**Kick-off: 50 W AC servo motor with absolute encoder**

An automation firm that builds placement machines and small robots wants its own 50 W motor, made by us under contract: 30,000 a year. It must run on the firm's present amplifier and fit its present machines.

**Drive**
- 200 V three-phase; the amplifier gives 0.61 A continuously and 2.1 A at peak, trips on overload and brakes the motor.
- 0.159 N m at 3000 rpm, 0.557 N m peak, 6000 rpm at most. No holding brake.
- Rotor inertia 4.1e-6 kg m² within 5%, to suit the stored gains.
- 20 bits a turn. Turns are still counted with the power off, from a 3.6 V battery in the encoder cable.

**Fit**
- 40 mm square flange; pilot 30 h7, 2.5 mm high; two M4 screws on a 46 mm circle, on one diagonal, driven from behind.
- Shaft 8 h6 to 25 mm from the flange face, key 3 x 3 x 14, M3 in the tip.
- Face and pilot true to the shaft within 0.04 mm.
- At most 80 mm behind the flange face and 350 g without cables. Motors stand in rows at 45 mm pitch, with 16 mm free over one side only.
- Cables of 7 mm (four cores) and 6.5 mm (seven cores) leave toward the shaft end, can be changed on the machine and stand a 50 N pull.

**Duty**
- 78 N across the shaft, 20 mm from the flange, with 54 N along it: 20,000 h at 3000 rpm.
- 40 °C, on an aluminium plate 200 x 200 x 6 mm. IP65 except at the shaft opening, which the machine keeps dry. Insulation to IEC 60034-1.

**Cost and making**

Factory cost is to stay under 55 euros without cables. We are a motor works that winds, machines and moulds. Our moulds can take one slide at most, and final assembly is by hand.

**Design reasoning**

Three things press on each other here: a 40 mm square, a fixed current, and shaft loads that are large for a motor this small. I start with the square.

**How much motor fits in 40 mm**

The two M4 screws are driven from behind the flange, so their heads and the key need a channel along the whole body. A 7 mm head wants a channel of 4 mm radius about the screw axis, 23 mm from the centre. The channel therefore comes within 19 mm of the shaft axis. A 38 mm stator would leave no wall there. At 36 mm, 1 mm of wall is left there and 2 mm at the flats, so the stator is 36 mm.

Twelve teeth and ten poles allow one short coil on each tooth. The stack is 16 mm long, and the rotor is 22.2 mm across in a 22.8 mm bore, which leaves an air gap of 0.3 mm. Each coil has 96 turns of 0.2 mm wire, four coils in series a phase. I expect 0.285 N m/A warm, so 0.61 A gives 0.174 N m before losses, against 0.159 needed. A 12 mm stack would give 0.130 N m and fail, and the slot can't take the 20 or so more turns that would make up for it: 96 turns at 0.24 mm over the enamel take 5.5 mm² as square cells, in a space of 5.8 mm².

That full slot also decides how the stator is built. A one-piece ring would need a winding needle to travel through the slot, and there is no room for one. So each tooth is its own segment, wound from outside, and the twelve then close into a ring on shallow V joints. A segment is 32 sheets of 0.5 mm electrical steel, interlocked in the die. PBT caps cover its ends. Folded PET film lines the slot and a second film closes the coil in; both stand 1.5 mm beyond the stack for creepage.

At 6000 rpm the back-EMF between lines is 0.285/√3 × 628 = 103 V, well under the 200 V supply. The copper loses 3 × 0.61² × 11 ohms = 12 W cold and about 16 W warm, and epoxy round the coils carries that heat to the frame. I estimate about 90 °C in the winding on the specified plate.

**Rotor and inertia**

Ten separate magnets would have to be set and bonded one by one, by hand. I use one NdFeB ring, bonded to a steel core and magnetised afterwards. At 6000 rpm its rim moves at 7 m/s, and the hoop stress is 7500 × 7² = 0.37 MPa, so it needs no wrap.

The ring brings 1.7e-6 kg m², the shaft 0.25 and the encoder parts and inner rings 0.4. A plain core would leave the total near 3.7e-6, outside the 5% band. A disc 21.8 mm across and 2.6 mm thick at the core's rear end adds 0.44e-6 and brings the rotor to 4.1e-6.

**Shaft loads**

The bearing centres are 33.7 mm apart, and the 78 N acts 23.3 mm ahead of the front one. The front bearing carries 78 × 57/33.7 = 132 N and the rear one 54 N. The shaft sees 78 × 23.3 = 1.8 N m at the front bearing, or 36 MPa in 8 mm of C45; tripled for press fit and relief groove, that is 108 MPa, against some 250 in rotating bending.

One bearing must take the thrust. I fix the rear one, because the encoder sits right behind it. With the front one fixed, the lengths of both brackets, frame and shaft would all add to the error in the encoder's gap. The front bearing slides, and a wave washer loads it with 20 N.

The rear one then sees 54 + 20 = 74 N along the shaft. Its equivalent load is 0.56 × 54 + 1.58 × 74 = 147 N. A 626, rated near 2.34 kN, lasts about 22,000 h. A 625 would fit more easily but last half as long at best. The front 698, at a rating of 2.24 kN, reaches about 27,000 h. A push on the shaft drives the rear bearing out of its seat, so a plate of 0.8 mm spring steel holds it there, bent 0.15 mm by the bearing's proud ring.

**Housing in three lengths**

A housing milled from square bar would need channels and long screw holes cut in every piece, which the cost aim won't bear. A single deep casting would put draft along the stator's seat. I split the housing. The frame is sawn from a 6063 extrusion that already has the channels and tie-screw holes; only its ends and bores are machined. The front and rear brackets are die-cast in A380, with 0.4 mm of stock on the machined faces. At 30,000 a year, a die of 30,000 euros adds one euro to a motor in its first year.

Two M3 x 30 screws go in from the flange, in the corners without ears, and bite 5.2 mm into blind holes in the rear bracket. They lie wholly outside the spigots, so they don't pierce the seal. The frame is shrunk on the stator with 0.04 mm of grip. Hot aluminium gives up about half of that, so retaining compound backs it.

**Knowing the angle**

A reflective optical chip has lamp and reader on one board, so nothing has to stand in front of the disc. It reads a 26 mm glass disc with 256 lines across a 1.5 mm gap; it works from 1 to 2 mm, and I expect 0.4 mm of error either way. A small ring magnet on the same hub lets two latches count turns on the battery. The latches aren't in the model yet and must be placed. The main board plugs on behind. A moulded PBT cover closes the encoder, with a steel shield bonded inside its floor.

**Two plugs on one face**

The row pitch puts both plugs on the one free side. The power plug lies across the joint between frame and rear bracket, where a gasket on the housing would leak. Its socket therefore has its own flange under the gasket. The socket's dovetailed neck slides into the rear bracket and also sets the stator's angle. The encoder cable leaves 11.4 mm off the centre line and passes beside the power plug with a slight bend.

Each plug shell needs its one slide for the cable's bore. The hexagon that grips the cable's crimped ferrule would be an undercut there, so it goes in a separate clamp, welded on. All gaskets are NBR, squeezed 20% against hard stops.

Three leads run from the socket to a ring-shaped board that joins the coils in a star. The fourth goes to a lug, which a screw draws onto the rear bracket as earth. These leads are soldered in the open and then buried in the resin.

**Putting it together**

Everything stacks on the rear bracket: bearing and spring plate, rotor, stator, wave washer, front bracket, tie screws. The magnet pulls hard as the stator comes over it, so that step needs a guide. Play in the spigots would leave an estimated one or two motors in a hundred beyond the 0.04 mm of run-out. So face and pilot are measured against the shaft on every motor, once the tie screws are in and before the sealant sets. On one that fails, the screws are eased, the front bracket is shifted within that play, and the motor is measured again; if it still fails, it is not delivered. Shifting trues the face, but hardly the pilot, which shares a bracket with the front bearing: there the drawn tolerances allow 0.06 mm and must be tightened. Encoder base, hub with disc, boards and cover follow from the rear, and a run under current stores the disc's run-out and its angle to the poles. In service, two screws free each plug and two free the cover. The potted stator can't be repaired.

**Check against the brief**

- Rated torque: 0.174 N m before losses; to be tested. Peak torque: about 0.56 N m after saturation, almost no margin; to be tested, with a longer stack if it falls short.
- 6000 rpm: met on voltage, 103 V of 200 V. No brake: met.
- Inertia: met, 4.1e-6 kg m² in a band of 3.9 to 4.3e-6.
- 20 bits and turn counting: the chip resolves 22 bits; accuracy and battery counting to be tested.
- Flange, pilot, screws, shaft and key: met, at 40 mm, 30 h7 x 2.5, M4 on 46, 8 h6 to 25 mm with M3, and 3 x 3 x 14. A gate mark stands 0.15 mm proud on the side away from the plugs.
- Run-out of 0.04 mm: met on every motor delivered, because each is measured and none beyond 0.04 mm leaves the works. The measuring, and any motor held back, add some cost.
- Bearing life: about 22,000 h at the worse bearing with 20 N of preload, but 20,000 h isn't shown over the tolerances. The margin is thin: 25 N would bring it down to about 19,000 h, and the frame's ±0.2 mm of length alone can add those 5 N, so the washer's force must be checked, and its seat bored deeper and shimmed to suit. The spring plate's hold against 74 N is to be tested, also on the narrowest bearing, which bends it only 0.03 mm. The drawn tolerances on the depth of that bearing's seat can take even this away, and must be tightened.
- Room: met, 69 of 80 mm behind the flange, 40 mm across the row at 45 mm pitch, 13.8 of 16 mm over the plug face. Mass: met, about 300 of 350 g.
- Cables: both unplug and leave toward the shaft; the 50 N pull is to be tested.
- Heat at 40 °C, insulation and IP65: to be tested. There is no sensor in the winding, so it relies on the amplifier's trip. Water at the shaft could pass through the bearings into the encoder.
- One slide a mould: met, one each for the plug shells and the cover. Assembly by hand: possible once the stator's guide is designed.
- Present amplifier: not shown; its encoder protocol must be asked of the buyer and matched.
- 55 euros: not costed; to be priced before release.

design.py (build123d, millimetres) builds the pieces and their assembly, and ends with product, the parts list, where each made piece names the folder of its shop programs. Its other words: bodies: what moves as one, the first standing still; joins: how the copies of a body hold; joints: a tree, each at 0 in the pose drawn; flexible: thin and springy; cables: drawn only; order: each copy with the way it comes from, and how far; show: about six seconds of the product at work; stands: false if it is held, hung or bolted down; mounted: what a wall, door or bench holds; set: formed after fitting; in_place: wound, tied or threaded where it sits; yearly: how many are made in a year; spec: the ratings, loads, sizes and flows of such a product; drives: what moves each axis; tolerances: datums, sizes and fits that matter, by piece. Part 1 of 3:

FILE: design.py
"""AC servo motor: 40 mm flange, 50 W, 200 V, 3000 rpm, 20-bit absolute encoder, keyed shaft, no brake."""

import math
from functools import cache

from build123d import *

# The motor's own axes: z along the shaft from the flange face, x toward the plugs. Names that end in _Z are places on that axis.

# ---- Body
SIDE = 40
CORNER_R = 3
EDGE_R = 0.5
FRAME_FRONT_Z = -6.6
FRAME_REAR_Z = -28
BRACKET_REAR_Z = -37
COVER_REAR_Z = -69
RELIEF_R = 4  # channel behind each ear, for an M4 cap screw and its key
RELIEF_FLARE = 8
CAST_DRAFT = 1
CORE_DRAFT = 3
CAST_R = 0.6
STOCK = 0.4  # on cast faces that are machined
LEAD_IN = 0.3
TAP_DRILL = {2: 1.6, 3: 2.5}
PITCH = {2: 0.4, 3: 0.5}
CLEAR_D = {2: 2.4, 3: 3.4}

# ---- Flange: 40 mm servo standard, pilot 30 h7, two M4 screws on a 46 circle
PILOT_D, PILOT_H = 30, 2.5
BOLT_CIRCLE, MOUNT_D = 46, 4.3
EAR_ANGLES = (45, 225)
EAR_T, EAR_R = 5, 2
GATE_PAD = (20, 1.5, 0.15)  # long, wide, proud

# ---- Bearings: 698 floats in front; 626 is fixed next to the encoder, and lasts 22000 h at the rated shaft loads
FRONT_BEARING = (8, 19, 6, 11.5)  # bore, outside, width, inner ring
REAR_BEARING = (6, 19, 6, 10.2)
FRONT_BEARING_Z = -6.3
REAR_BEARING_Z = -40
SPRING_ROOM = 1
WASHER = (18.6, 15, 0.2, 1.8)  # outside, bore, thickness, free height
WASHER_BITE = 0.3
SHAFT_HOLE_D = 8.6
FRONT_HUB_R = 10.9
FRONT_POCKET_Z = -2.2

# ---- Frame, spigots and tie screws
STATOR_D = 36
STATOR_GRIP = 0.04  # the frame is shrunk on, with retaining compound that holds when it runs hot
FRAME_STEP_D = 35.7  # its shoulder stops the stator
SPIGOT_H = 1.5  # both spigots are js7 on the frame's bores, which open a little as it is shrunk on: that is their play, and the sealant's room
POCKET_R = 17.25
TIE_SPOTS = [(-15.3, 15.3), (15.3, -15.3)]  # they go in from the flange and end in blind holes, wholly outside the sealed spigots
TIE_LENGTH, TIE_THREAD = 30, 6
TIE_SEAT_Z = -3.2
TIE_RECESS_D = 6

# ---- Rear bracket, from its rear face
REAR_FLOOR = 2.8
REAR_HUB_R, REAR_HUB_H, REAR_BOSS_D = 11, 4, 5
REAR_SHOULDER_D = 16.4
BEARING_PROUD = 0.15  # more than the bearing's width varies: the retainer is a spring plate, drawn this far into the ring that it presses
REGISTER_D, REGISTER_H = 27.8, BRACKET_REAR_Z - REAR_BEARING_Z - BEARING_PROUD
REGISTER_PLAY = 0.02
RETAINER_D, RETAINER_BORE, RETAINER_T, RETAINER_EAR_D = 21.6, 16.2, 0.8, 4.2
RETAINER_SCREW_R, RETAINER_ANGLES = 11.6, (90, 270)
DOVETAIL_W, DOVETAIL_ANGLE, DOVETAIL_PLAY = 12, 15, 0.05  # the power socket's neck; it clocks the stator to the bracket
EARTH_R, EARTH_ANGLE, EARTH_ROOM_D = 13.9, 60, 5
LUG_D, LUG_T, LUG_W, LUG_COLLAR = 4, 0.5, 1.6, (3, 1.6)
LUG_REACH, LUG_H, LUG_TURN = 4, 2.7, -80  # its upright end stands in the resin, between two terminal pins
LOCK_WASHER = (4.5, 2.2, 0.3)  # DIN 6797, pressed flat

# ---- Stator: 12 segments, each a stack of 32 laminations that the die interlocks
SLOTS, SHEETS, SHEET_T = 12, 32, 0.5
STACK, HALF_SLOT = SHEETS * SHEET_T, 180 / SLOTS
STACK_Z = -16.4  # its middle
STATOR_BORE = 22.8
TOOTH_W, SLOT_MOUTH = 3.2, 1.4
TIP_X, YOKE_X = 12.2, 15.8  # the slot's two ends
SLOT_R = 0.2
VEE_AT, VEE_W, VEE_H = 17.2, 1.5, 0.18  # so shallow that the segments close from outside, and centre each other
LOCK_X, LOCK_D, LOCK_H, LOCK_GRIP = (12.7, 14.9), 1.2, 0.25, 0.02  # half-sheared pegs
PEG_X, PEG_HOLE_D, PEG_D, PEG_H, FOOT_R, FOOT_H = 16.75, 1, 0.9, 1.4, 0.75, 1
LINER_T, LINER_OVER = 0.125, 1.5  # liner and closure box each coil side in, with 1.6 of creepage to the iron and two films between coils
LINER_LEGS, CLOSURE_LEGS = (1.5, 2.4), (1.3, 1.7)  # along the tooth's tip and along the yoke
BRIDGE_T, BRIDGE_R = 2, 0.5
CHEEK_W, CHEEK_H, CHEEK_R = 5.2, 4.3, (16.7, 17.05)  # the last: outside of the front and the rear one
LINK_SEAT = 5.3
TURNS, WIRE_D, ENAMEL_D = 96, 0.2, 0.24  # wound in layers, 11 ohms a phase; warm: 0.285 N m/A, so 0.174 N m at 0.61 A before losses, and 0.56 N m at 2.1 A
COIL_BUILD = (1.47, 2.3)
PIN_D, PIN_X, PIN_DEPTH, PIN_CRANK, PIN_BEND_R = 0.5, 16.3, 2, 4.7, 0.4
PIN_GRIP = 0.06  # the pin's knurl bites this much into its moulded hole
WRAP_X, WRAP_TURNS = 14.5, 3
TAIL_R, TAIL_ANGLE, TAIL_OVER = 14, 7.5, 0.3
LINK_D, LINK_BORE, LINK_T = 33, 23.2, 0.8
LINK_Z = STACK_Z - STACK / 2 - LINK_SEAT  # the face that lies on the insulators
TAIL_HOLE_D, LEAD_HOLE_D = 0.7, 0.6
LEAD_D, LEAD_R, LEAD_LANE_R, LEAD_Z = 0.8, 15.5, 16.4, -31.3
LEAD_ANGLES = {"U": -97.5, "V": -22.5, "W": 22.5}
POTTING_Z, POTTING_R = (-3.6, -32.4), (16.8, 17.15)  # front and rear

# ---- Shaft: 8 h6, key 3 x 3 to ISO 773, M3 in the tip
SHAFT_D, SHAFT_TIP_Z = 8, 25
KEY_W, KEY_L, KEYWAY_DEPTH, KEY_ANGLE = 3, 14, 1.8, 23
KEY_GRIP = 0.02  # the middle of P9
END_THREAD, CENTRE_D = 6, 3.6
SHAFT_REAR_Z = -45.5  # the rest of the shaft
COLLAR_D = 11
CORE_BORE, CORE_GRIP = 9, 0.02
NECK_D = 8.4
SEAT_GRIP = 0.005  # k5
SEAT_RELIEF = (7.8, 1.6)  # across, long: it parts the front bearing's seat from the h6 end, and leads the bearing on
HUB_PLAY = 0.01

# ---- Rotor: one ring magnet; it is given its ten skewed poles after it is bonded on
POLES = 10
MAGNET_D, MAGNET_BORE, MAGNET_BOND = 22.2, 17.8, 0.05
CORE_Z = (-7.4, -29)
CORE_STOP_D, CORE_STOP_L = 18.6, 2  # a low shoulder, which stops the magnet and takes none of its flux
CORE_END_D = 21.8  # the heavy end brings the inertia to 4.1e-6 kg m2; its balancing cuts are left out
BOND = 0.02

# ---- Encoder: a chip on the board lights the disc and reads what it reflects
BASE_D, BASE_ROOM, BASE_H = 30.8, 5.6, 7
BASE_HOLE_D = 9.2
BASE_SCREW_R, BASE_SCREW_ANGLES = 15.8, (160, 338)  # uneven, so that it fits one way only
POST_R, POST_ANGLES, POST_D = 17.2, (142, 318), 4.6
POST_PILOT, POST_THREAD = (2.9, 0.8), 4.4
TRACK_R, READER_ANGLE = 11, 180
READER, READER_GAP = (5, 0.9), 1.5  # square, high; it reads from 1 to 2, and the pieces' tolerances add up to 0.4 either way
DISC_Z = -46.4
DISC_D, DISC_BORE, DISC_T = 26, 10, 1
ELASTIC_BOND = 0.1  # round disc and magnet; the disc is centred on its track in this gap before the adhesive cures
HUB_FLANGE_D, HUB_FLANGE_T, HUB_LAND_D = 18.4, 1.9, 12
HUB_SCREW_Z, HUB_SCREW_LENGTH = -47.2, 6
TURN_MAGNET_D, TURN_MAGNET_BORE, TURN_MAGNET_T, TURN_MAGNET_LIFT = 13, 9, 1.2, 0.2
BOARD_D, BOARD_T, BOARD_BORE, BOARD_EAR_D, BOARD_HOLE_D, BOARD_PILOT_D = 30.6, 1, 6.5, 5.6, 2.2, 3
STANDOFF_AF, STANDOFF_L, STANDOFF_STUD, STANDOFF_THREAD = 4, 6, 3.8, 4.8
STACKER_AT, STACKER_PINS, STACKER_PITCH, STACKER_HOLE_D = (2, 11), 6, 1.27, 0.65
STACKER_W, STACKER_FOOT, STACKER_PIN, STACKER_GRIP = 3.4, 1.5, 0.4, 3
HEADER_AT = (3, -8)

# ---- Cover
SEAM = 0.4
GASKET_T, GASKET_ROOM, GASKET_W = 1, 0.8, 1.85  # squeezed 20%, against the dowels
LIP, GASKET_PLAY = 0.6, 0.1  # a lip stands round each gasket
COVER_WALL, COVER_DRAFT, COVER_EDGE_R = 1.8, 0.5, 1.5
COVER_RELIEF_R = 3.9
COVER_SCREW_SPOTS = [(-9.3, 16.6), (9.3, -16.6)]
COVER_SCREW_LENGTH = 35
COVER_RECESS_W, COVER_RECESS = 4.4, 2.2
TUBE_D, NOSE_D, NOSE_SEAT = 5.8, 4, 0.6  # screw tubes end in hollow dowels that stop the squeeze
LABEL = (25, 20, 2.5, 0.1)  # base, height, corner, thickness
LABEL_X = -7.5
SHIELD_D, SHIELD_T = 30, 0.5

# ---- Plugs: X toward the shaft's tip from the line of their screws, Z up from the motor's face
PLUG_WALL, PLUG_DRAFT = 1.4, 1
CABLE_H = 6.5
PLUG_GASKET_T, PLUG_GASKET_ROOM = 1.5, 1.2  # squeezed 20%, against a hard stop
PLUG_LIP, SEAL_LAND = 0.85, 0.8
CAP_LIFT = 0.4  # the clamps and the power plug's skirt stand clear of the motor
POWER_PLUG_Z = -26
POWER_REAR, POWER_W, POWER_H = -10.8, 16, 11.7
POWER_LEDGE = -3
POWER_NECK = (2.6, 6.2)
POWER_NECK_SECTION = (16.6, 12, 3.5)  # wide, high, round of the top edges
POWER_LATCH = (17.6, 8.3, 1.6)  # a pad on each side of the neck: across both, high, long of its ramp
POWER_CAP_L = 3
POWER_SCREW_Y, POWER_SCREW_SEAT, POWER_SCREW_LENGTH = 5.6, 8.8, 8
POWER_CABLE_D = 7
ENCODER_PLUG_Z, ENCODER_PLUG_Y = -61.2, -6.2
ENCODER_REAR, ENCODER_FRONT, ENCODER_W, ENCODER_H = -6.2, 11.2, 21, 13.8
ENCODER_NECK_END = 13.6
ENCODER_NECK_SECTION = (10.2, 12.6, 1.4)
ENCODER_CAP_L = 7
ENCODER_LATCH = (10.6, 10.2, 1.2, 5)  # a strip on each side of the clamp: across both, from, high, long
ENCODER_CABLE_D, ENCODER_CABLE_Y = 6.5, 5.2
ENCODER_SCREW_Y, ENCODER_SCREW_SEAT, ENCODER_SCREW_LENGTH = 6.6, 9.4, 12
ENCODER_STOP_W = 3.9  # under each screw boss a stop stands on the insert, so that the screw can't draw it out

# ---- Cord anchorage: a ferrule, crimped on the jacket, lies in a hexagon in the clamp and presses the grommet
BUSH_WALL, BUSH_L, BUSH_SQUEEZE = 0.9, 2, 0.5
FERRULE_L, FERRULE_FLANGE, FERRULE_AF, FERRULE_BITE = 2, 0.6, 0.5, 0.3  # the last two: across flats over the cable, and into its jacket
TONGUE_SPOTS, TONGUE = [(6.4, -1), (-6.4, -1)], (1.6, 6.6, 2.2)
CAP_PEG_SPOTS, CAP_PEG = [(3.2, -4.5), (-3.2, 4.5)], (1.2, 1.4)

# ---- Contacts: each socket's shroud takes the plug's insert before the pins do, and one cut corner keys them
POWER_CONTACTS = (-6.2, 3, 9.8)  # the insert: middle, long, wide
ENCODER_CONTACTS = (1, 7.4, 5.6)
POWER_PIN_Y, POWER_PIN_D, ENCODER_PIN_D = (3.8, 1.5, -0.8, -3.8), 0.8, 0.6  # U, V, W, and the earth pin apart
SOCKET_FLOOR, SOCKET_PIN_H, SOCKET_H = 1.8, 5, 6
SHROUD_WALL, SHROUD_PLAY, KEY_CORNER = 0.6, 0.05, 0.9
CONTACTS_LIFT, CONTACTS_POCKET = 0.3, 0.4
POWER_FLANGE_END, NUT_D = 3.2, 3.1  # the power socket carries the gasket's seat and both nuts, so that no joint or screw passes the seal
CORE_WAY_D, CORE_WAY_X, CORE_WAY_H = 4.6, (-1.8, 0.4), 7.8
ENCODER_TAIL = (6, 4.4, 2.4)
INSERT_D, INSERT_L, INSERT_HOLE, INSERT_RIB = 3, 3, 3.6, (4.4, 5.2)  # the holes are blind

# ---- Sizes that follow from the others
FRAME_L = FRAME_FRONT_Z - FRAME_REAR_Z
BRACKET_L = FRAME_REAR_Z - BRACKET_REAR_Z
COVER_L = BRACKET_REAR_Z - SEAM - COVER_REAR_Z
STACK_FRONT_Z, STACK_REAR_Z = STACK_Z + STACK / 2, STACK_Z - STACK / 2
SPRING_SEAT_Z = FRONT_BEARING_Z + FRONT_BEARING[2] + SPRING_ROOM
REAR_SHOULDER_Z = REAR_BEARING_Z + REAR_BEARING[2]
RETAINER_Z = BRACKET_REAR_Z - REGISTER_H - RETAINER_T
SENSOR_BOARD_Z = DISC_Z - DISC_T - READER_GAP - READER[1]  # the face toward the disc
POST_H = BRACKET_REAR_Z - SENSOR_BOARD_Z
MAIN_BOARD_Z = SENSOR_BOARD_Z - BOARD_T - STANDOFF_L
PLUG_SIDE_WALL = PLUG_LIP + GASKET_PLAY + SEAL_LAND
BUSH_BORE = BUSH_L + FERRULE_FLANGE
POWER_LAND = SOCKET_FLOOR + PLUG_GASKET_ROOM
COVER_THREAD = COVER_SCREW_LENGTH - (COVER_L + SEAM - COVER_RECESS) + 0.6
UP = (Align.CENTER, Align.CENTER, Align.MIN)
DOWN = (Align.CENTER, Align.CENTER, Align.MAX)


def polar(r, angle):
    return r * math.cos(math.radians(angle)), r * math.sin(math.radians(angle))


MOUNT_SPOTS = [polar(BOLT_CIRCLE / 2, a) for a in EAR_ANGLES]
RETAINER_SPOTS = [polar(RETAINER_SCREW_R, a) for a in RETAINER_ANGLES]
EARTH_SPOT = polar(EARTH_R, EARTH_ANGLE)
BASE_SPOTS = [polar(BASE_SCREW_R, a) for a in BASE_SCREW_ANGLES]
POST_SPOTS = [polar(POST_R, a) for a in POST_ANGLES]
READER_SPOT = polar(TRACK_R, READER_ANGLE)
TAIL_SPOTS = [polar(TAIL_R, 360 / SLOTS * k + side * TAIL_ANGLE) for k in range(SLOTS) for side in (-1, 1)]
LEAD_SPOTS = {phase: polar(LEAD_R, a) for phase, a in LEAD_ANGLES.items()}
STACKER_GRID = [((k - (STACKER_PINS - 1) / 2) * STACKER_PITCH, row * STACKER_PITCH / 2) for k in range(STACKER_PINS) for row in (-1, 1)]
STACKER_SPOTS = [(STACKER_AT[0] + x, STACKER_AT[1] + y) for x, y in STACKER_GRID]


# ---------------------------------------------------------------- shared sketches

def half_section(points):
    """The section of a round feature, as (radius, z) corners."""
    with BuildSketch(Plane.XZ) as section:
        Polygon(*points, align=None)
    return section.sketch


def ring_section(inner_r, outer_r, z0, z1, angle=0):
    """A ring that narrows from z0 to z1."""
    lean = abs(z1 - z0) * math.tan(math.radians(angle))
    return half_section([(inner_r, z0), (outer_r, z0), (outer_r - lean, z1), (inner_r + lean * (inner_r > 0), z1)])


def core_section(r, z0, z1):
    """A drafted pocket from z0, with a round at its floor."""
    with BuildSketch(Plane.XZ) as section:
        Polygon((0, z0), (r, z0), (r - abs(z1 - z0) * math.tan(math.radians(CORE_DRAFT)), z1), (0, z1), align=None)
        fillet(section.vertices().filter_by(lambda v: v.X > 0.01 and abs(v.Y - z1) < 0.01), CAST_R)
    return section.sketch


def drafted(sketch, amount, angle, end_r=0):
    """An extrusion whose walls lean in by angle, or out if that is negative; end_r rounds its far end."""
    with BuildPart() as blocks:
        for face in sketch.faces():
            way = face.normal_at() * math.copysign(1, amount)
            with BuildPart() as block:
                extrude(face, amount)
                draft(block.faces().filter_by(lambda wall: abs(wall.normal_at().dot(way)) < 0.5), Plane(face.center(), z_dir=way), angle)
                if end_r:
                    fillet(block.edges().group_by(Axis((0, 0, 0), way))[-1], end_r)
    return blocks.part


def blind_section(d, depth, way):
    """A drilled hole from z = 0, with the drill's 140 degree point."""
    return half_section([(0, 0), (d / 2, 0), (d / 2, way * depth), (0, way * (depth + d / 2 * math.tan(math.radians(20))))])


def drill_depth(thread_depth, size):
    return thread_depth + 3 * PITCH[size]


def tapped_hole(size, depth, way):
    with BuildPart() as hole:
        revolve(blind_section(TAP_DRILL[size], drill_depth(depth, size), way), Axis.Z)
        revolve(ring_section(0, size / 2, 0, way * depth), Axis.Z)
    return hole.part


def reliefs(radius, flare):
    """The two channels behind the ears."""
    half = 45 + flare
    root = BOLT_CIRCLE / 2 - radius / math.sin(math.radians(half))
    reach, spread = polar(SIDE / 2, half)
    with BuildSketch() as channel:
        Polygon((root, 0), (root + reach, -spread), (root + reach, spread), align=None)
        fillet(channel.vertices().sort_by(Axis.X)[0], radius)
    with BuildSketch() as both:
        for angle in EAR_ANGLES:
            add(channel.sketch, rotation=angle)
    return both.sketch


def body_outline(inset=0, radius=RELIEF_R, flare=RELIEF_FLARE):
    with BuildSketch() as outline:
        RectangleRounded(SIDE - 2 * inset, SIDE - 2 * inset, max(CORNER_R - inset, 1))
        add(reliefs(radius + inset, flare), mode=Mode.SUBTRACT)
        fillet(outline.vertices().filter_by(lambda v: v.X * v.Y > 0 and max(abs(v.X), abs(v.Y)) > SIDE / 2 - inset - 0.01), EDGE_R)
    return outline.sketch


def dovetail(play=0):
    """The section of the power socket's neck: it widens from the plug side of the body inward."""
    half, depth = DOVETAIL_W / 2 + play, SIDE / 2 - BASE_D / 2
    flare = math.tan(math.radians(DOVETAIL_ANGLE))
    return [(SIDE / 2, -half), (SIDE / 2, half), (SIDE / 2 - depth, half + depth * flare), (SIDE / 2 - depth, -half - depth * flare)]


def keyed_outline(x, length, width, grow=0):
    """A rectangle with one corner cut off, which fits one way only."""
    with BuildSketch() as outline:
        with Locations((x, 0)):
            Rectangle(length, width)
        chamfer(outline.vertices().group_by(Axis.X)[0].sort_by(Axis.Y)[0], KEY_CORNER)
        if grow:
            offset(amount=grow, kind=Kind.INTERSECTION)
    return outline.sketch


def flange_outline():
    with BuildSketch() as outline:
        Rectangle(SIDE, SIDE)
        fillet(outline.vertices().filter_by(lambda v: v.X * v.Y > 0), EAR_R)
        fillet(outline.vertices().filter_by(lambda v: v.X * v.Y < 1 - SIDE * SIDE / 4), CORNER_R)
    return outline.sketch


# ---------------------------------------------------------------- housing

FRONT_FACE_CUT = [(SIDE, 0), (PILOT_D / 2, 0), (PILOT_D / 2, PILOT_H - LEAD_IN), (PILOT_D / 2 - LEAD_IN, PILOT_H), (0, PILOT_H)]
FRONT_SPIGOT_R = FRAME_STEP_D / 2
REAR_SPIGOT_R = STATOR_D / 2


def front_casting():
    """The front bracket as it leaves the die, which parts at the flange face."""
    seam, spigot_end = FRAME_FRONT_Z - STOCK, FRAME_FRONT_Z - SPIGOT_H - STOCK
    with BuildPart() as casting:
        with BuildSketch(Plane.XY.offset(STOCK), mode=Mode.PRIVATE) as plan:
            add(flange_outline())
        add(drafted(plan.sketch, -EAR_T - STOCK, CAST_DRAFT))
        with BuildSketch(Plane.XY.offset(STOCK), mode=Mode.PRIVATE) as plan:
            add(body_outline())
        add(drafted(plan.sketch, seam - STOCK, CAST_DRAFT))
        with BuildSketch(Plane.YZ.offset(-SIDE / 2 - GATE_PAD[2])):
            with Locations((0, STOCK)):
                pad = Rectangle(GATE_PAD[0], GATE_PAD[1] + STOCK, align=(Align.CENTER, Align.MAX))
            fillet(pad.vertices().group_by(Axis.Y)[0], GATE_PAD[1])
        extrude(amount=1)
        revolve(ring_section(0, PILOT_D / 2 + STOCK + 0.1, STOCK, PILOT_H + STOCK, CORE_DRAFT), Axis.Z)
        revolve(ring_section(0, FRONT_SPIGOT_R + STOCK + 0.1, seam, spigot_end, CORE_DRAFT), Axis.Z)
        # the pocket for the coil ends, round the bearing's hub
        lean = math.tan(math.radians(CORE_DRAFT))
        with BuildSketch(Plane.XZ) as pocket:
            Polygon((0, spigot_end), (POCKET_R, spigot_end), (POCKET_R - (FRONT_POCKET_Z - spigot_end) * lean, FRONT_POCKET_Z),
                    (FRONT_HUB_R + (FRONT_POCKET_Z - FRAME_FRONT_Z) * lean, FRONT_POCKET_Z), (FRONT_HUB_R, FRAME_FRONT_Z), (0, FRAME_FRONT_Z), align=None)
            fillet(pocket.vertices().group_by(Axis.Y)[-1], CAST_R)
        revolve(axis=Axis.Z, mode=Mode.SUBTRACT)
        with BuildSketch(Plane.XY.offset(TIE_SEAT_Z), mode=Mode.PRIVATE) as plan:
            with Locations(*TIE_SPOTS):
                Circle(TIE_RECESS_D / 2)
        add(drafted(plan.sketch, STOCK - TIE_SEAT_Z, -CORE_DRAFT), mode=Mode.SUBTRACT)
        revolve(core_section(FRONT_BEARING[1] / 2 - LEAD_IN, FRAME_FRONT_Z, SPRING_SEAT_Z - STOCK), Axis.Z, mode=Mode.SUBTRACT)
        revolve(ring_section(0, SHAFT_HOLE_D / 2 - LEAD_IN, SPRING_SEAT_Z - STOCK, PILOT_H + STOCK, CORE_DRAFT), Axis.Z, mode=Mode.SUBTRACT)
    return casting.part


def make_front_bracket():
    seat_r, end = FRONT_BEARING[1] / 2, FRAME_FRONT_Z - SPIGOT_H
    with BuildPart() as bracket:
        add(front_casting())
        revolve(half_section([*FRONT_FACE_CUT, (0, 2 * PILOT_H), (SIDE, 2 * PILOT_H)]), Axis.Z, mode=Mode.SUBTRACT)
        revolve(half_section([(SIDE, FRAME_FRONT_Z), (FRONT_SPIGOT_R, FRAME_FRONT_Z), (FRONT_SPIGOT_R, end + LEAD_IN), (FRONT_SPIGOT_R - LEAD_IN, end),
                              (0, end), (0, end - 1), (SIDE, end - 1)]), Axis.Z, mode=Mode.SUBTRACT)
        revolve(half_section([(0, FRAME_FRONT_Z), (seat_r + LEAD_IN, FRAME_FRONT_Z), (seat_r, FRAME_FRONT_Z + LEAD_IN), (seat_r, SPRING_SEAT_Z),
                              (SHAFT_HOLE_D / 2, SPRING_SEAT_Z), (SHAFT_HOLE_D / 2, PILOT_H), (0, PILOT_H)]), Axis.Z, mode=Mode.SUBTRACT)
        with Locations(*MOUNT_SPOTS):
            Hole(MOUNT_D / 2)
        with Locations(*TIE_SPOTS):
            Hole(CLEAR_D[3] / 2)
    return bracket.part


FRAME_SHOULDER = STACK_FRONT_Z - FRAME_REAR_Z
FRAME_BORE = [(STATOR_D / 2 + LEAD_IN, 0), (STATOR_D / 2, LEAD_IN), (STATOR_D / 2, FRAME_SHOULDER), (FRAME_STEP_D / 2, FRAME_SHOULDER),
              (FRAME_STEP_D / 2, FRAME_L - LEAD_IN), (FRAME_STEP_D / 2 + LEAD_IN, FRAME_L)]


def make_stator_frame():
    with BuildPart() as frame:
        with BuildSketch():
            add(body_outline())
            with Locations(*TIE_SPOTS):
                Circle(CLEAR_D[3] / 2, mode=Mode.SUBTRACT)
        extrude(amount=FRAME_L)
        revolve(half_section([(0, 0), *FRAME_BORE, (0, FRAME_L)]), Axis.Z, mode=Mode.SUBTRACT)
    return frame.part


REAR_SHOULDER = REAR_SHOULDER_Z - BRACKET_REAR_Z


def rear_casting():
    """The rear bracket as it leaves the die, which parts at the face toward the frame."""
    seam, spigot_end = BRACKET_L + STOCK, BRACKET_L + SPIGOT_H + STOCK
    with BuildPart() as casting:
        with BuildSketch(Plane.XY.offset(seam), mode=Mode.PRIVATE) as plan:
            add(body_outline())
        add(drafted(plan.sketch, -seam - STOCK, CAST_DRAFT))
        revolve(ring_section(0, REAR_SPIGOT_R + STOCK + 0.1, seam, spigot_end, CORE_DRAFT), Axis.Z)
        revolve(ring_section(0, REGISTER_D / 2 + STOCK + 0.1, -STOCK, -REGISTER_H - STOCK, CORE_DRAFT), Axis.Z)
        revolve(core_section(POCKET_R - 0.2, spigot_end, REAR_FLOOR), Axis.Z, mode=Mode.SUBTRACT)
        # the hub with a lobe for each of the retainer's screws, and bosses for the encoder base's
        with BuildSketch(Plane.XY.offset(REAR_FLOOR), mode=Mode.PRIVATE) as plan:
            Circle(REAR_HUB_R)
            with Locations(*RETAINER_SPOTS):
                Circle(REAR_BOSS_D / 2)
            fillet(plan.vertices().filter_by(lambda v: 1 < abs(v.X) < REAR_BOSS_D), 1)
            with Locations(*BASE_SPOTS):
                Circle(REAR_BOSS_D / 2)
        add(drafted(plan.sketch, REAR_HUB_H - REAR_FLOOR, CORE_DRAFT))
        revolve(core_section(REAR_BEARING[1] / 2 - LEAD_IN, -REGISTER_H - STOCK, REAR_SHOULDER - STOCK), Axis.Z, mode=Mode.SUBTRACT)
        revolve(ring_section(0, REAR_SHOULDER_D / 2 - LEAD_IN, REAR_SHOULDER - STOCK, REAR_HUB_H, CORE_DRAFT), Axis.Z, mode=Mode.SUBTRACT)
    return casting.part


NOSE_HOLE_D = NOSE_D + 0.1


def make_rear_bracket():
    seat_r, end = REAR_BEARING[1] / 2, BRACKET_L + SPIGOT_H
    with BuildPart() as bracket:
        add(rear_casting())
        revolve(half_section([(SIDE, BRACKET_L), (REAR_SPIGOT_R, BRACKET_L), (REAR_SPIGOT_R, end - LEAD_IN), (REAR_SPIGOT_R - LEAD_IN, end),
                              (0, end), (0, end + 1), (SIDE, end + 1)]), Axis.Z, mode=Mode.SUBTRACT)
        revolve(half_section([(SIDE, 0), (REGISTER_D / 2 - REGISTER_PLAY, 0), (REGISTER_D / 2 - REGISTER_PLAY, LEAD_IN - REGISTER_H),
                              (REGISTER_D / 2 - REGISTER_PLAY - LEAD_IN, -REGISTER_H), (seat_r + LEAD_IN, -REGISTER_H), (seat_r, LEAD_IN - REGISTER_H),
                              (seat_r, REAR_SHOULDER), (REAR_SHOULDER_D / 2, REAR_SHOULDER), (REAR_SHOULDER_D / 2, REAR_HUB_H), (0, REAR_HUB_H),
                              (0, -2 * REGISTER_H), (SIDE, -2 * REGISTER_H)]), Axis.Z, mode=Mode.SUBTRACT)
        revolve(half_section([(0, REAR_HUB_H), (POCKET_R, REAR_HUB_H), (POCKET_R, end), (0, end)]), Axis.Z, mode=Mode.SUBTRACT)
        with BuildSketch(Plane.XY.offset(REAR_HUB_H)):
            Polygon(*dovetail(DOVETAIL_PLAY), align=None)
        extrude(amount=end, mode=Mode.SUBTRACT)
        with Locations(*[(x, y, BRACKET_L) for x, y in TIE_SPOTS]):
            add(tapped_hole(3, TIE_THREAD, -1), mode=Mode.SUBTRACT)
        with Locations(*RETAINER_SPOTS, *BASE_SPOTS):
            Hole(2 / 2)
        with Locations(EARTH_SPOT):
            Hole(CLEAR_D[2] / 2)
            Cylinder(EARTH_ROOM_D / 2, REGISTER_H, align=DOWN, mode=Mode.SUBTRACT)
        with Locations(*COVER_SCREW_SPOTS):
            add(tapped_hole(2, COVER_THREAD, 1), mode=Mode.SUBTRACT)
            Cylinder(NOSE_HOLE_D / 2, NOSE_SEAT, align=UP, mode=Mode.SUBTRACT)
    return bracket.part


def make_bearing_retainer():
    with BuildPart() as retainer:
        with BuildSketch():
            with BuildLine():
                hub, ear = RETAINER_D / 2, RETAINER_EAR_D / 2
                lean = math.degrees(math.asin((hub - ear) / RETAINER_SCREW_R))
                (x, y), (u, v) = polar(hub, lean), polar(ear, lean)
                ThreePointArc((x, -y), (hub, 0), (x, y))
                for side in (1, -1):
                    Line((x, side * y), (u, side * (RETAINER_SCREW_R + v)))
                    RadiusArc((u, side * (RETAINER_SCREW_R + v)), (0, side * (RETAINER_SCREW_R + ear)), -side * ear)
                mirror(about=Plane.YZ)
            make_face()
            Circle(RETAINER_BORE / 2, mode=Mode.SUBTRACT)
            with Locations(*RETAINER_SPOTS):
                Circle(BOARD_HOLE_D / 2, mode=Mode.SUBTRACT)
        extrude(amount=RETAINER_T)
    return retainer.part


# ---------------------------------------------------------------- stator

def sector(inset=0):
    """One tooth's share of the circle, less inset along both edges."""
    apex, (x, y) = inset / math.sin(math.radians(HALF_SLOT)), polar(SIDE, HALF_SLOT)
    with BuildSketch() as wedge:
        Polygon((apex, 0), (apex + x, -y), (apex + x, y), align=None)
    return wedge.sketch


def lamination_outline():
    with BuildSketch() as outline:
        Circle((STATOR_D + STATOR_GRIP) / 2)
        add(sector(), mode=Mode.INTERSECT)
        Rectangle(2 * YOKE_X, SIDE, mode=Mode.SUBTRACT)
        with BuildSketch():
            Rectangle(2 * TIP_X, SIDE)
            add(sector(SLOT_MOUTH / 2), mode=Mode.INTERSECT)
            Rectangle(YOKE_X, TOOTH_W, align=(Align.MIN, Align.CENTER))
            Circle(STATOR_BORE / 2, mode=Mode.SUBTRACT)
        fillet(outline.vertices().filter_by(lambda v: v.X < YOKE_X + 0.01 and 0.1 < abs(v.Y) < YOKE_X / 5), SLOT_R)
        for angle, mode in ((HALF_SLOT, Mode.ADD), (-HALF_SLOT, Mode.SUBTRACT)):
            Polygon((VEE_AT - VEE_W / 2, 0), (VEE_AT, -VEE_H), (VEE_AT + VEE_W / 2, 0), (VEE_AT, VEE_H), rotation=angle, align=None, mode=mode)
        with Locations((PEG_X, 0)):
            Circle(PEG_HOLE_D / 2, mode=Mode.SUBTRACT)
    return outline.sketch


LOCK_SPOTS = [(x, 0) for x in LOCK_X]


def make_lamination():
    with BuildPart() as lamination:
        extrude(lamination_outline(), amount=SHEET_T)
        with Locations(*LOCK_SPOTS):
            Cylinder((LOCK_D + LOCK_GRIP) / 2, SHEET_T + LOCK_H, align=UP)
            Cylinder(LOCK_D / 2, LOCK_H, align=UP, mode=Mode.SUBTRACT)
    return lamination.part


def inner_cheek():
    with BuildSketch() as plan:
        Rectangle(TIP_X, CHEEK_W, align=(Align.MIN, Align.CENTER))
        Circle(STATOR_BORE / 2 + BOND, mode=Mode.SUBTRACT)
    return plan.sketch


def outer_cheek(r):
    with BuildSketch() as plan:
        with Locations((YOKE_X, 0)):
            Rectangle(SIDE, CHEEK_W, align=(Align.MIN, Align.CENTER))
        Circle(r, mode=Mode.INTERSECT)
    return plan.sketch


def end_cap(inner_h, outer_r):
    """Sits on one end of a tooth, at z = 0: a bridge under the wire, between two cheeks."""
    with BuildPart() as cap:
        with BuildSketch(Plane.YZ.offset(TIP_X - 0.2)) as bridge:
            Rectangle(TOOTH_W, BRIDGE_T, align=(Align.CENTER, Align.MIN))
            fillet(bridge.vertices().group_by(Axis.Y)[-1], BRIDGE_R)
        extrude(amount=YOKE_X - TIP_X + 0.4)
        add(drafted(inner_cheek(), inner_h, 0.5))
        add(drafted(outer_cheek(outer_r), CHEEK_H, 0.5))
    return cap.part


@cache
def make_insulator():
    """The front cap; its pits take the stack's pegs."""
    with BuildPart() as insulator:
        add(end_cap(CHEEK_H, CHEEK_R[0]))
        with Locations(*LOCK_SPOTS):
            Cylinder(LOCK_D / 2 + 0.05, LOCK_H + 0.05, align=UP, mode=Mode.SUBTRACT)
    return insulator.part


TAIL_X, PIN_Y = polar(TAIL_R, TAIL_ANGLE)
PIN_SPOTS = [(PIN_X, side * PIN_Y) for side in (1, -1)]


@cache
def make_terminal_insulator():
    """The rear cap: a peg and a stud place it on the stack, it holds the coil's two pins, and the link board lies on its inner cheek."""
    with BuildPart() as insulator:
        add(end_cap(LINK_SEAT, CHEEK_R[1]))
        with Locations((PEG_X, 0)):
            Cylinder(FOOT_R, FOOT_H, align=UP)
            Cylinder(PEG_D / 2, PEG_H, align=DOWN)
        with Locations(LOCK_SPOTS[0]):
            Cylinder(LOCK_D / 2 - 0.05, LOCK_H - 0.05, align=DOWN)
        with Locations(*[(x, y, CHEEK_H) for x, y in PIN_SPOTS]):
            Cylinder((PIN_D - PIN_GRIP) / 2, PIN_DEPTH, align=DOWN, mode=Mode.SUBTRACT)
    return insulator.part


@cache
def make_terminal_pin():
    """It stands straight while the tooth is wound, and is then cranked toward its hole in the link board."""
    with BuildPart() as pin:
        with BuildLine(Plane.XZ):
            FilletPolyline((0, CHEEK_H - PIN_DEPTH), (0, PIN_CRANK), (TAIL_X - PIN_X, PIN_CRANK), (TAIL_X - PIN_X, LINK_SEAT + LINK_T + TAIL_OVER), radius=PIN_BEND_R)
        with BuildSketch(Plane.XY.offset(CHEEK_H - PIN_DEPTH)):
            Circle(PIN_D / 2)
        sweep()
    return pin.part


LINER_W, LINER_L = YOKE_X - TIP_X, STACK + 2 * LINER_OVER


def film_path(width, legs, lean=0):
    """The middle of a film that is folded into a channel: its back on the x axis, its legs toward the tooth's tip and the yoke."""
    feet = [Vector(side * (width - LINER_T) / 2 / math.cos(math.radians(lean)), LINER_T / 2) for side in (-1, 1)]
    tops = [foot + Vector(*polar(leg - LINER_T / 2, 90 + lean)) for foot, leg in zip(feet, legs)]
    with BuildLine() as path:
        FilletPolyline(tops[0], *feet, tops[1], radius=1.5 * LINER_T)
    return path.wire()


LINER_PATH = film_path(LINER_W, LINER_LEGS)
CLOSURE_PATH = film_path(LINER_W - 2 * LINER_T, CLOSURE_LEGS, HALF_SLOT)


def film(path):
    with BuildPart() as channel:
        with BuildSketch(Plane.XZ.offset(-LINER_L / 2)):
            trace(path, LINER_T)
        extrude(amount=LINER_L)
    return channel.part


@cache
def make_slot_liner():
    """Cut flat, and folded as it is pushed in; its back lies on the tooth, at z = 0."""
    return film(LINER_PATH)


@cache
def make_slot_closure():
    """Pushed over the wound coil; its legs lap inside the liner's, where the winding machine's guide blades stood."""
    return film(CLOSURE_PATH)


def winding():
    """A coil without its eye: the layers fan out to fill half of each slot."""
    length = LINER_W - 4 * LINER_T
    with BuildPart() as body:
        with BuildSketch(Plane.YZ.offset(TIP_X + 2 * LINER_T), mode=Mode.PRIVATE) as plan:
            RectangleRounded(TOOTH_W + 2 * (LINER_T + COIL_BUILD[0]), STACK + 2 * (BRIDGE_T + COIL_BUILD[0]), BRIDGE_R + COIL_BUILD[0])
        add(drafted(plan.sketch, length, -math.degrees(math.atan((COIL_BUILD[1] - COIL_BUILD[0]) / length))))
    return body.part


@cache
def make_coil():
    with BuildPart() as coil:
        add(winding())
        with BuildSketch(Plane.YZ):
            RectangleRounded(TOOTH_W + 2 * LINER_T, STACK + 2 * BRIDGE_T, BRIDGE_R)
        extrude(amount=SIDE, mode=Mode.SUBTRACT)
        fillet(coil.edges().filter_by(lambda e: e.bounding_box().size.X < 0.01), LINER_T)
        # each end of the wire rises to its pin, and is wrapped round it
        with Locations(*[Location((WRAP_X, y, -STACK / 2 - PIN_CRANK), (0, 90, 0)) for _, y in PIN_SPOTS]):
            with Locations(Location((0, 0, ENAMEL_D), (0, -90, 0))):
                Cylinder(ENAMEL_D / 2, PIN_CRANK - BRIDGE_T - COIL_BUILD[0], align=UP)
            Cylinder(PIN_D / 2 + ENAMEL_D, WRAP_TURNS * ENAMEL_D, align=UP)
            Cylinder(PIN_D / 2 + BOND, WRAP_TURNS * ENAMEL_D, align=UP, mode=Mode.SUBTRACT)
    return coil.part


def make_link_board():
    with BuildPart() as board:
        with BuildSketch():
            Circle(LINK_D / 2)
            Circle(LINK_BORE / 2, mode=Mode.SUBTRACT)
            with Locations(*TAIL_SPOTS):
                Circle(TAIL_HOLE_D / 2, mode=Mode.SUBTRACT)
            with Locations(*LEAD_SPOTS.values()):
                Circle(LEAD_HOLE_D / 2, mode=Mode.SUBTRACT)
        extrude(amount=LINK_T)
    return board.part


TOOTH_ENDS = [Pos(0, 0, STACK / 2), Pos(0, 0, -STACK / 2) * Rot(180, 0, 0)]
TOOTH_SIDES = [Pos((TIP_X + YOKE_X) / 2, side * TOOTH_W / 2) * Rot(-90 * side, 0, 0) for side in (1, -1)]
CLOSURE_R = ((TIP_X + YOKE_X) / 2 - LINER_T / 2 * math.sin(math.radians(HALF_SLOT))) / math.cos(math.radians(HALF_SLOT))
COIL_SIDES = [Rot(0, 0, side * HALF_SLOT) * Pos(CLOSURE_R, 0) * Rot(90 * side, 0, 0) for side in (1, -1)]
LUG_PLACE = Pos(*EARTH_SPOT, BRACKET_REAR_Z + REAR_FLOOR) * Rot(0, 0, EARTH_ANGLE + LUG_TURN)
LUG_END = (LUG_PLACE * Pos(LUG_REACH, 0, LUG_H)).position


def potted_tooth():
    """The room that one wound tooth takes in the resin."""
    with BuildPart() as tooth:
        add(winding())
        for end, inner_h, outer_r in zip(TOOTH_ENDS, (CHEEK_H, LINK_SEAT), CHEEK_R):
            with BuildSketch(Plane(end)):
                Rectangle(TIP_X + 3 * LINER_T, CHEEK_W + 0.2, align=(Align.MIN, Align.CENTER))
                Circle(STATOR_BORE / 2 - 1, mode=Mode.SUBTRACT)
            extrude(amount=inner_h)
            with BuildSketch(Plane(end)):
                add(outer_cheek(outer_r))
                with Locations((YOKE_X, 0)):
                    Rectangle(6 * LINER_T, TOOTH_W)
            extrude(amount=CHEEK_H)
        with Locations(TOOTH_ENDS[1]):
            with Locations((PEG_X, 0)):
                Cylinder(FOOT_R, FOOT_H, align=UP)
            with Locations(*[((TAIL_X + PIN_X) / 2, y, BRIDGE_T) for _, y in PIN_SPOTS]):
                Box(PIN_X - TAIL_X + PIN_D, PIN_D + 2 * ENAMEL_D, LINK_SEAT - BRIDGE_T, align=UP)
    return tooth.part


def make_potting():
    """Resin poured under vacuum round a mandrel in the bore. It buries coil ends, link board and leads, up to the power socket's neck."""
    bore_r, (front, rear), (front_r, rear_r) = STATOR_BORE / 2, POTTING_Z, POTTING_R
    step, link_back = FRAME_REAR_Z + SPIGOT_H + 0.3, LINK_Z - LINK_T
    with BuildPart() as potting:
        revolve(ring_section(bore_r, front_r, STACK_FRONT_Z, front), Axis.Z)
        revolve(half_section([(bore_r, STACK_REAR_Z), (STATOR_D / 2, STACK_REAR_Z), (STATOR_D / 2, step), (rear_r, step), (rear_r, rear + LEAD_IN),
                              (rear_r - LEAD_IN, rear), (bore_r, rear)]), Axis.Z)
        with BuildSketch(Plane.XY.offset(STACK_Z)):
            with PolarLocations(bore_r + 0.1, SLOTS, HALF_SLOT):
                Rectangle(1, SLOT_MOUTH - 0.2, align=(Align.MIN, Align.CENTER))
        extrude(amount=STACK / 2, both=True)
        with BuildSketch(Plane.XY.offset(STACK_Z)):
            RegularPolygon(YOKE_X, SLOTS, major_radius=False, rotation=HALF_SLOT)
            RegularPolygon(TIP_X, SLOTS, major_radius=False, rotation=HALF_SLOT, mode=Mode.SUBTRACT)
        extrude(amount=LINER_L / 2, both=True, mode=Mode.SUBTRACT)
        with Locations((0, 0, STACK_Z)):
            with PolarLocations(0, SLOTS):
                add(potted_tooth(), mode=Mode.SUBTRACT)
        revolve(ring_section(LINK_BORE / 2, LINK_D / 2, LINK_Z, link_back), Axis.Z, mode=Mode.SUBTRACT)
        with Locations(*[(x, y, link_back) for x, y in TAIL_SPOTS]):
            Cylinder(PIN_D / 2, TAIL_OVER, align=DOWN, mode=Mode.SUBTRACT)
        # the room that the four buried leads take, as one channel
        for outer_r, start, end in ((LEAD_LANE_R + LEAD_D * 0.6, LEAD_ANGLES["U"] - 3, 42), (rear_r + 1, -17, 17)):
            section = ring_section(LEAD_R - LEAD_D, outer_r, link_back, LEAD_Z - LEAD_D * 0.7)
            revolve(section.rotate(Axis.Z, start), Axis.Z, end - start, mode=Mode.SUBTRACT)
        with Locations(LUG_PLACE):
            add(make_earth_lug(), mode=Mode.SUBTRACT)
            Cylinder(LUG_COLLAR[0] / 2, LUG_H - 0.3, align=UP, mode=Mode.SUBTRACT)
    return potting.part


# ---------------------------------------------------------------- rotor

FRONT_SEAT_END = FRONT_BEARING_Z + FRONT_BEARING[2]
# (radius, z) from the tip to the rear end
SHAFT_PROFILE = [
    (SHAFT_D / 2 - LEAD_IN, SHAFT_TIP_Z), (SHAFT_D / 2, SHAFT_TIP_Z - LEAD_IN), (SHAFT_D / 2, FRONT_SEAT_END + SEAT_RELIEF[1]),
    (SEAT_RELIEF[0] / 2, FRONT_SEAT_END + SEAT_RELIEF[1] - LEAD_IN), (SEAT_RELIEF[0] / 2, FRONT_SEAT_END + LEAD_IN),
    ((SHAFT_D + SEAT_GRIP) / 2, FRONT_SEAT_END), ((SHAFT_D + SEAT_GRIP) / 2, FRONT_BEARING_Z), (COLLAR_D / 2, FRONT_BEARING_Z), (COLLAR_D / 2, CORE_Z[0]),
    ((CORE_BORE + CORE_GRIP) / 2, CORE_Z[0]), ((CORE_BORE + CORE_GRIP) / 2, CORE_Z[1] + 1), (NECK_D / 2, CORE_Z[1]), (NECK_D / 2, REAR_SHOULDER_Z),
    ((REAR_BEARING[0] + SEAT_GRIP) / 2, REAR_SHOULDER_Z), ((REAR_BEARING[0] + SEAT_GRIP) / 2, REAR_BEARING_Z + 0.2),
    ((REAR_BEARING[0] - HUB_PLAY) / 2, REAR_BEARING_Z), ((REAR_BEARING[0] - HUB_PLAY) / 2, SHAFT_REAR_Z + LEAD_IN),
    ((REAR_BEARING[0] - HUB_PLAY) / 2 - LEAD_IN, SHAFT_REAR_Z)]
KEYWAY_W, KEYWAY_FLOOR = KEY_W - KEY_GRIP, SHAFT_D / 2 - KEYWAY_DEPTH


def make_shaft():
    with BuildPart() as shaft:
        revolve(half_section([(0, SHAFT_TIP_Z), *SHAFT_PROFILE, (0, SHAFT_REAR_Z)]), Axis.Z)
        for z, way in ((SHAFT_TIP_Z, -1), (SHAFT_REAR_Z, 1)):
            with Locations((0, 0, z)):
                add(tapped_hole(3, END_THREAD, way), mode=Mode.SUBTRACT)
            revolve(half_section([(0, z), (CENTRE_D / 2, z), (0, z + way * CENTRE_D / 2 / math.tan(math.radians(30)))]), Axis.Z, mode=Mode.SUBTRACT)
        with BuildSketch(Plane.YZ.offset(KEYWAY_FLOOR)):
            with Locations((0, SHAFT_TIP_Z)):
                SlotCenterToCenter(2 * KEY_L, KEYWAY_W, rotation=90)
        extrude(amount=KEY_W, mode=Mode.SUBTRACT)
    return shaft.part


def make_key():
    with BuildPart() as key:
        Box(KEY_W, KEY_W, KEY_L, align=(Align.MIN, Align.CENTER, Align.MAX))
        chamfer(key.edges().filter_by(Axis.Z), 0.2)
    return key.part


CORE_L = CORE_Z[0] - CORE_Z[1]
CORE_SEAT_R, CORE_STOP = MAGNET_BORE / 2 - MAGNET_BOND, STACK_REAR_Z - CORE_Z[1]
# (radius, z) from the front end to the rear
CORE_PROFILE = [(CORE_SEAT_R - LEAD_IN, CORE_L), (CORE_SEAT_R, CORE_L - LEAD_IN), (CORE_SEAT_R, CORE_STOP), (CORE_STOP_D / 2, CORE_STOP),
                (CORE_STOP_D / 2, CORE_STOP - CORE_STOP_L), (CORE_END_D / 2, CORE_STOP - CORE_STOP_L), (CORE_END_D / 2, LEAD_IN), (CORE_END_D / 2 - LEAD_IN, 0)]


def make_rotor_core():
    bore = CORE_BORE / 2
    with BuildPart() as core:
        revolve(half_section([*CORE_PROFILE, (bore, 0), (bore, CORE_L - LEAD_IN), (bore + LEAD_IN, CORE_L)]), Axis.Z)
    return core.part


def ring(outside, bore, length):
    with BuildPart() as tube:
        revolve(ring_section(bore / 2, outside / 2, 0, length), Axis.Z)
    return tube.part

def make_magnet():
    with BuildPart() as magnet:
        add(ring(MAGNET_D, MAGNET_BORE, STACK))
        chamfer(magnet.edges().filter_by(GeomType.CIRCLE), 0.15)
    return magnet.part


def ball_track(bore, outside):
    """Radii of the pitch circle and of a ball."""
    return (outside + bore) / 4, (outside - bore) * 0.14


def make_inner_ring(bore, outside, width, shoulder):
    with BuildPart() as inner:
        add(ring(shoulder, bore, width))
        chamfer(inner.edges().filter_by(GeomType.CIRCLE).group_by(SortBy.RADIUS)[0], 0.25)
        with Locations((0, 0, width / 2)):
            Torus(*ball_track(bore, outside), mode=Mode.SUBTRACT)
    return inner.part


def make_outer_ring(bore, outside, width, shoulder):
    """With its balls, cage and both shields as one body"""
    r, lip, land = outside / 2, shoulder / 2 + 0.05, outside / 2 - (outside - shoulder) / 4
    with BuildPart() as outer:
        revolve(half_section([(lip, 0.3), (land, 0.3), (land, 0), (r - 0.2, 0), (r, 0.2), (r, width - 0.2), (r - 0.2, width), (land, width),
                              (land, width - 0.3), (lip, width - 0.3)]), Axis.Z)
        circle, ball = ball_track(bore, outside)
        with Locations((0, 0, width / 2)):
            Torus(circle, ball - 0.01)
    return outer.part


def make_wave_washer():
    """Three waves, drawn a little into the bearing and its seat."""
    outside, bore, thickness, _ = WASHER
    swing = (SPRING_ROOM + WASHER_BITE - thickness) / 2
    rims = [Edge.make_spline([Vector(*polar(d / 2, a), swing * math.cos(math.radians(3 * a)) - thickness / 2) for a in range(0, 360, 10)], periodic=True)
            for d in (bore, outside)]
    with BuildPart() as washer:
        add(Solid.extrude(Face.make_surface_from_curves(*rims), (0, 0, thickness)))
    return washer.part


# ---------------------------------------------------------------- encoder

def earth_notch():
    """Room in the base's skirt for the earth screw's head."""
    with BuildSketch(Plane.XY.offset(STOCK)) as plan:
        with Locations(Location(EARTH_SPOT, EARTH_ANGLE)):
            Rectangle(EARTH_ROOM_D, EARTH_ROOM_D + 0.6)
    return drafted(plan.sketch, -STOCK - 2.4, CORE_DRAFT, CAST_R)


POST_TOP = POST_H + POST_PILOT[1]


def base_casting():
    """The encoder base as it leaves the die. It stands on z = 0 and rises toward -z."""
    with BuildPart() as casting:
        with BuildSketch(Plane.XY.offset(STOCK), mode=Mode.PRIVATE) as plan:
            Circle(BASE_D / 2)
            with Locations(*BASE_SPOTS):
                Circle(POST_D / 2 + 0.1)
            for post, screw in zip(POST_SPOTS, BASE_SPOTS):
                SlotArc(Edge.make_line(post, screw), POST_D - 0.2)
        add(drafted(plan.sketch, -BASE_H - STOCK, CORE_DRAFT / 2))
        with BuildSketch(Plane.XY.offset(STOCK), mode=Mode.PRIVATE) as plan:
            with Locations(*POST_SPOTS):
                Circle(POST_D / 2 + 0.3)
        add(drafted(plan.sketch, -POST_TOP - 2 * STOCK, CAST_DRAFT))
        revolve(core_section(REGISTER_D / 2 - LEAD_IN, STOCK, -BASE_ROOM), Axis.Z, mode=Mode.SUBTRACT)
        revolve(ring_section(0, BASE_HOLE_D / 2 + 0.1, -BASE_ROOM, -BASE_H, CORE_DRAFT), Axis.Z, mode=Mode.SUBTRACT)
        add(earth_notch(), mode=Mode.SUBTRACT)
    return casting.part


BASE_REGISTER = BASE_ROOM - 0.1  # bored past the heads of the retainer's screws


def make_encoder_base():
    r = REGISTER_D / 2
    with BuildPart() as base:
        add(base_casting())
        revolve(half_section([(SIDE, 0), (r + LEAD_IN, 0), (r, -LEAD_IN), (r, -BASE_REGISTER), (0, -BASE_REGISTER), (0, 1), (SIDE, 1)]), Axis.Z, mode=Mode.SUBTRACT)
        revolve(ring_section(0, SIDE, -POST_H, -POST_TOP - 1), Axis.Z, mode=Mode.SUBTRACT)
        with Locations(*BASE_SPOTS):
            Hole(CLEAR_D[2] / 2)
        with Locations(*[(x, y, -POST_TOP) for x, y in POST_SPOTS]):
            Cylinder(POST_PILOT[0] / 2, POST_PILOT[1], align=UP)
            add(tapped_hole(2, POST_THREAD, 1), mode=Mode.SUBTRACT)
    return base.part


# the hub stands on the bearing's inner ring, at z = 0
HUB_SEAT, HUB_SCREW_SEAT = REAR_BEARING_Z - DISC_Z, REAR_BEARING_Z - HUB_SCREW_Z
HUB_MAGNET_SEAT = HUB_SEAT + DISC_T + TURN_MAGNET_LIFT
HUB_L = HUB_MAGNET_SEAT + TURN_MAGNET_T
HUB_SOCKET = REAR_BEARING_Z - SHAFT_REAR_Z + 0.5
HUB_SPIGOT_D, HUB_END_D, HUB_RECESS_D = DISC_BORE - 2 * ELASTIC_BOND, TURN_MAGNET_BORE - 2 * ELASTIC_BOND, 6


def make_disc_hub():
    """Of a steel that grows with heat much as glass does. The disc lies on a narrow land, with elastic adhesive beside it."""
    bore, nose, flange, land, spigot, end = (d / 2 for d in (REAR_BEARING[0], NECK_D, HUB_FLANGE_D, HUB_LAND_D, HUB_SPIGOT_D, HUB_END_D))
    with BuildPart() as hub:
        revolve(half_section([(bore + LEAD_IN, 0), (nose, 0), (nose, HUB_SEAT - HUB_FLANGE_T), (flange, HUB_SEAT - HUB_FLANGE_T),
                              (flange, HUB_SEAT - ELASTIC_BOND), (land, HUB_SEAT - ELASTIC_BOND), (land, HUB_SEAT), (spigot, HUB_SEAT),
                              (spigot, HUB_MAGNET_SEAT), (end, HUB_MAGNET_SEAT), (end, HUB_L - LEAD_IN), (end - LEAD_IN, HUB_L),
                              (HUB_RECESS_D / 2, HUB_L), (HUB_RECESS_D / 2, HUB_SCREW_SEAT),
                              (CLEAR_D[3] / 2, HUB_SCREW_SEAT), (CLEAR_D[3] / 2, HUB_SOCKET), (bore, HUB_SOCKET), (bore, LEAD_IN)]), Axis.Z)
    return hub.part


def make_code_disc():
    return ring(DISC_D, DISC_BORE, DISC_T)


def make_turn_magnet():
    return ring(TURN_MAGNET_D, TURN_MAGNET_BORE, TURN_MAGNET_T)


def make_reader():
    with BuildPart() as reader:
        Box(READER[0], READER[0], READER[1], align=UP)
    return reader.part


def board_outline(side=1):
    """A disc with an ear on each post; side = -1 for the board that lies face down."""
    with BuildSketch() as outline:
        for angle in POST_ANGLES:
            with Locations(polar(POST_R / 2, side * angle)):
                SlotCenterToCenter(POST_R, BOARD_EAR_D, rotation=side * angle)
        Circle(BOARD_D / 2)
        fillet(outline.vertices().filter_by(lambda v: abs(math.hypot(v.X, v.Y) - BOARD_D / 2) < 0.01 and abs(v.Y) > 1), 1)
    return outline.sketch


def encoder_board(side, hole_d):
    with BuildPart() as board:
        with BuildSketch():
            add(board_outline(side))
            with Locations(*[(x, side * y) for x, y in POST_SPOTS]):
                Circle(hole_d / 2, mode=Mode.SUBTRACT)
            with Locations(*[(x, side * y) for x, y in STACKER_SPOTS]):
                Circle(STACKER_HOLE_D / 2, mode=Mode.SUBTRACT)
        extrude(amount=BOARD_T)
    return board.part


def make_sensor_board():
    with BuildPart() as board:
        add(encoder_board(1, BOARD_PILOT_D))
        Hole(BOARD_BORE / 2)
    return board.part


def make_main_board():
    return encoder_board(-1, BOARD_HOLE_D)


def make_standoff():
    with BuildPart() as standoff:
        with BuildSketch():
            RegularPolygon(STANDOFF_AF / 2, 6, major_radius=False)
        extrude(amount=STANDOFF_L)
        Cylinder(2 / 2, STANDOFF_STUD, align=DOWN)
        chamfer(standoff.edges().group_by(Axis.Z)[0], 0.24)
        with Locations((0, 0, STANDOFF_L)):
            Cylinder(2 / 2, STANDOFF_THREAD, align=DOWN, mode=Mode.SUBTRACT)
    return standoff.part


def make_stacker_pins():
    """On the back of the sensor board, at z = 0."""
    with BuildPart() as pins:
        with BuildSketch(Plane.XY.offset(-BOARD_T - TAIL_OVER)):
            with Locations(*STACKER_GRID):
                Rectangle(STACKER_PIN, STACKER_PIN)
        extrude(amount=BOARD_T + TAIL_OVER + STACKER_FOOT + STACKER_GRIP)
        chamfer(pins.edges().group_by(Axis.Z)[-1], 0.12)
        Box(STACKER_PINS * STACKER_PITCH, STACKER_W, STACKER_FOOT, align=UP)
    return pins.part


def make_stacker_socket():
    """Under the main board, at z = 0."""
    height = STANDOFF_L - STACKER_FOOT - 0.1
    with BuildPart() as socket:
        Box(STACKER_PINS * STACKER_PITCH + 0.4, STACKER_W, height, align=DOWN)
        with Locations(*STACKER_GRID):
            Box(STACKER_PIN, STACKER_PIN, BOARD_T + TAIL_OVER, align=UP)
        with Locations(*[(x, y, -height) for x, y in STACKER_GRID]):
            Box(STACKER_PIN + 2 * BOND, STACKER_PIN + 2 * BOND, STACKER_GRIP + 0.4, align=UP, mode=Mode.SUBTRACT)
            Cone(STACKER_PIN + 0.1, STACKER_PIN / 4, STACKER_PIN, align=UP, mode=Mode.SUBTRACT)
    return socket.part


def make_header():
    """JST SH, 7 ways, side entry; its mouth looks toward -x."""
    with BuildPart() as header:
        Box(4.25, 9, 2.9, align=UP)
        with Locations((-0.625, 0, 0.5)):
            Box(3, 8, 1.9, align=UP, mode=Mode.SUBTRACT)
    return header.part


def make_lead_plug():
    with BuildPart() as plug:
        with Locations((-1.625, 0, 0.5)):
            Box(5, 8.04, 1.9, align=UP)
        with Locations((-3.625, 0, 0.1)):
            Box(1, 9, 2.7, align=UP)
    return plug.part


# ---------------------------------------------------------------- cover

ENCODER_LINE = ENCODER_PLUG_Z - BRACKET_REAR_Z + SEAM  # the plug's screws, from the cover's rim
COVER_INSERT_Y = [ENCODER_PLUG_Y + side * ENCODER_SCREW_Y for side in (-1, 1)]
COVER_FLOOR = COVER_WALL - COVER_L
ENCODER_FACE = Plane((SIDE / 2, ENCODER_PLUG_Y, ENCODER_LINE), x_dir=(0, 0, 1), z_dir=(1, 0, 0))


def label_outline(play=0):
    base, height, corner, _ = LABEL
    with BuildSketch() as outline:
        Polygon((LABEL_X, -base / 2 - corner), (LABEL_X + height + corner, 0), (LABEL_X, base / 2 + corner), align=None)
        fillet(outline.vertices(), corner)
        if play:
            offset(amount=play)
    return outline.sketch
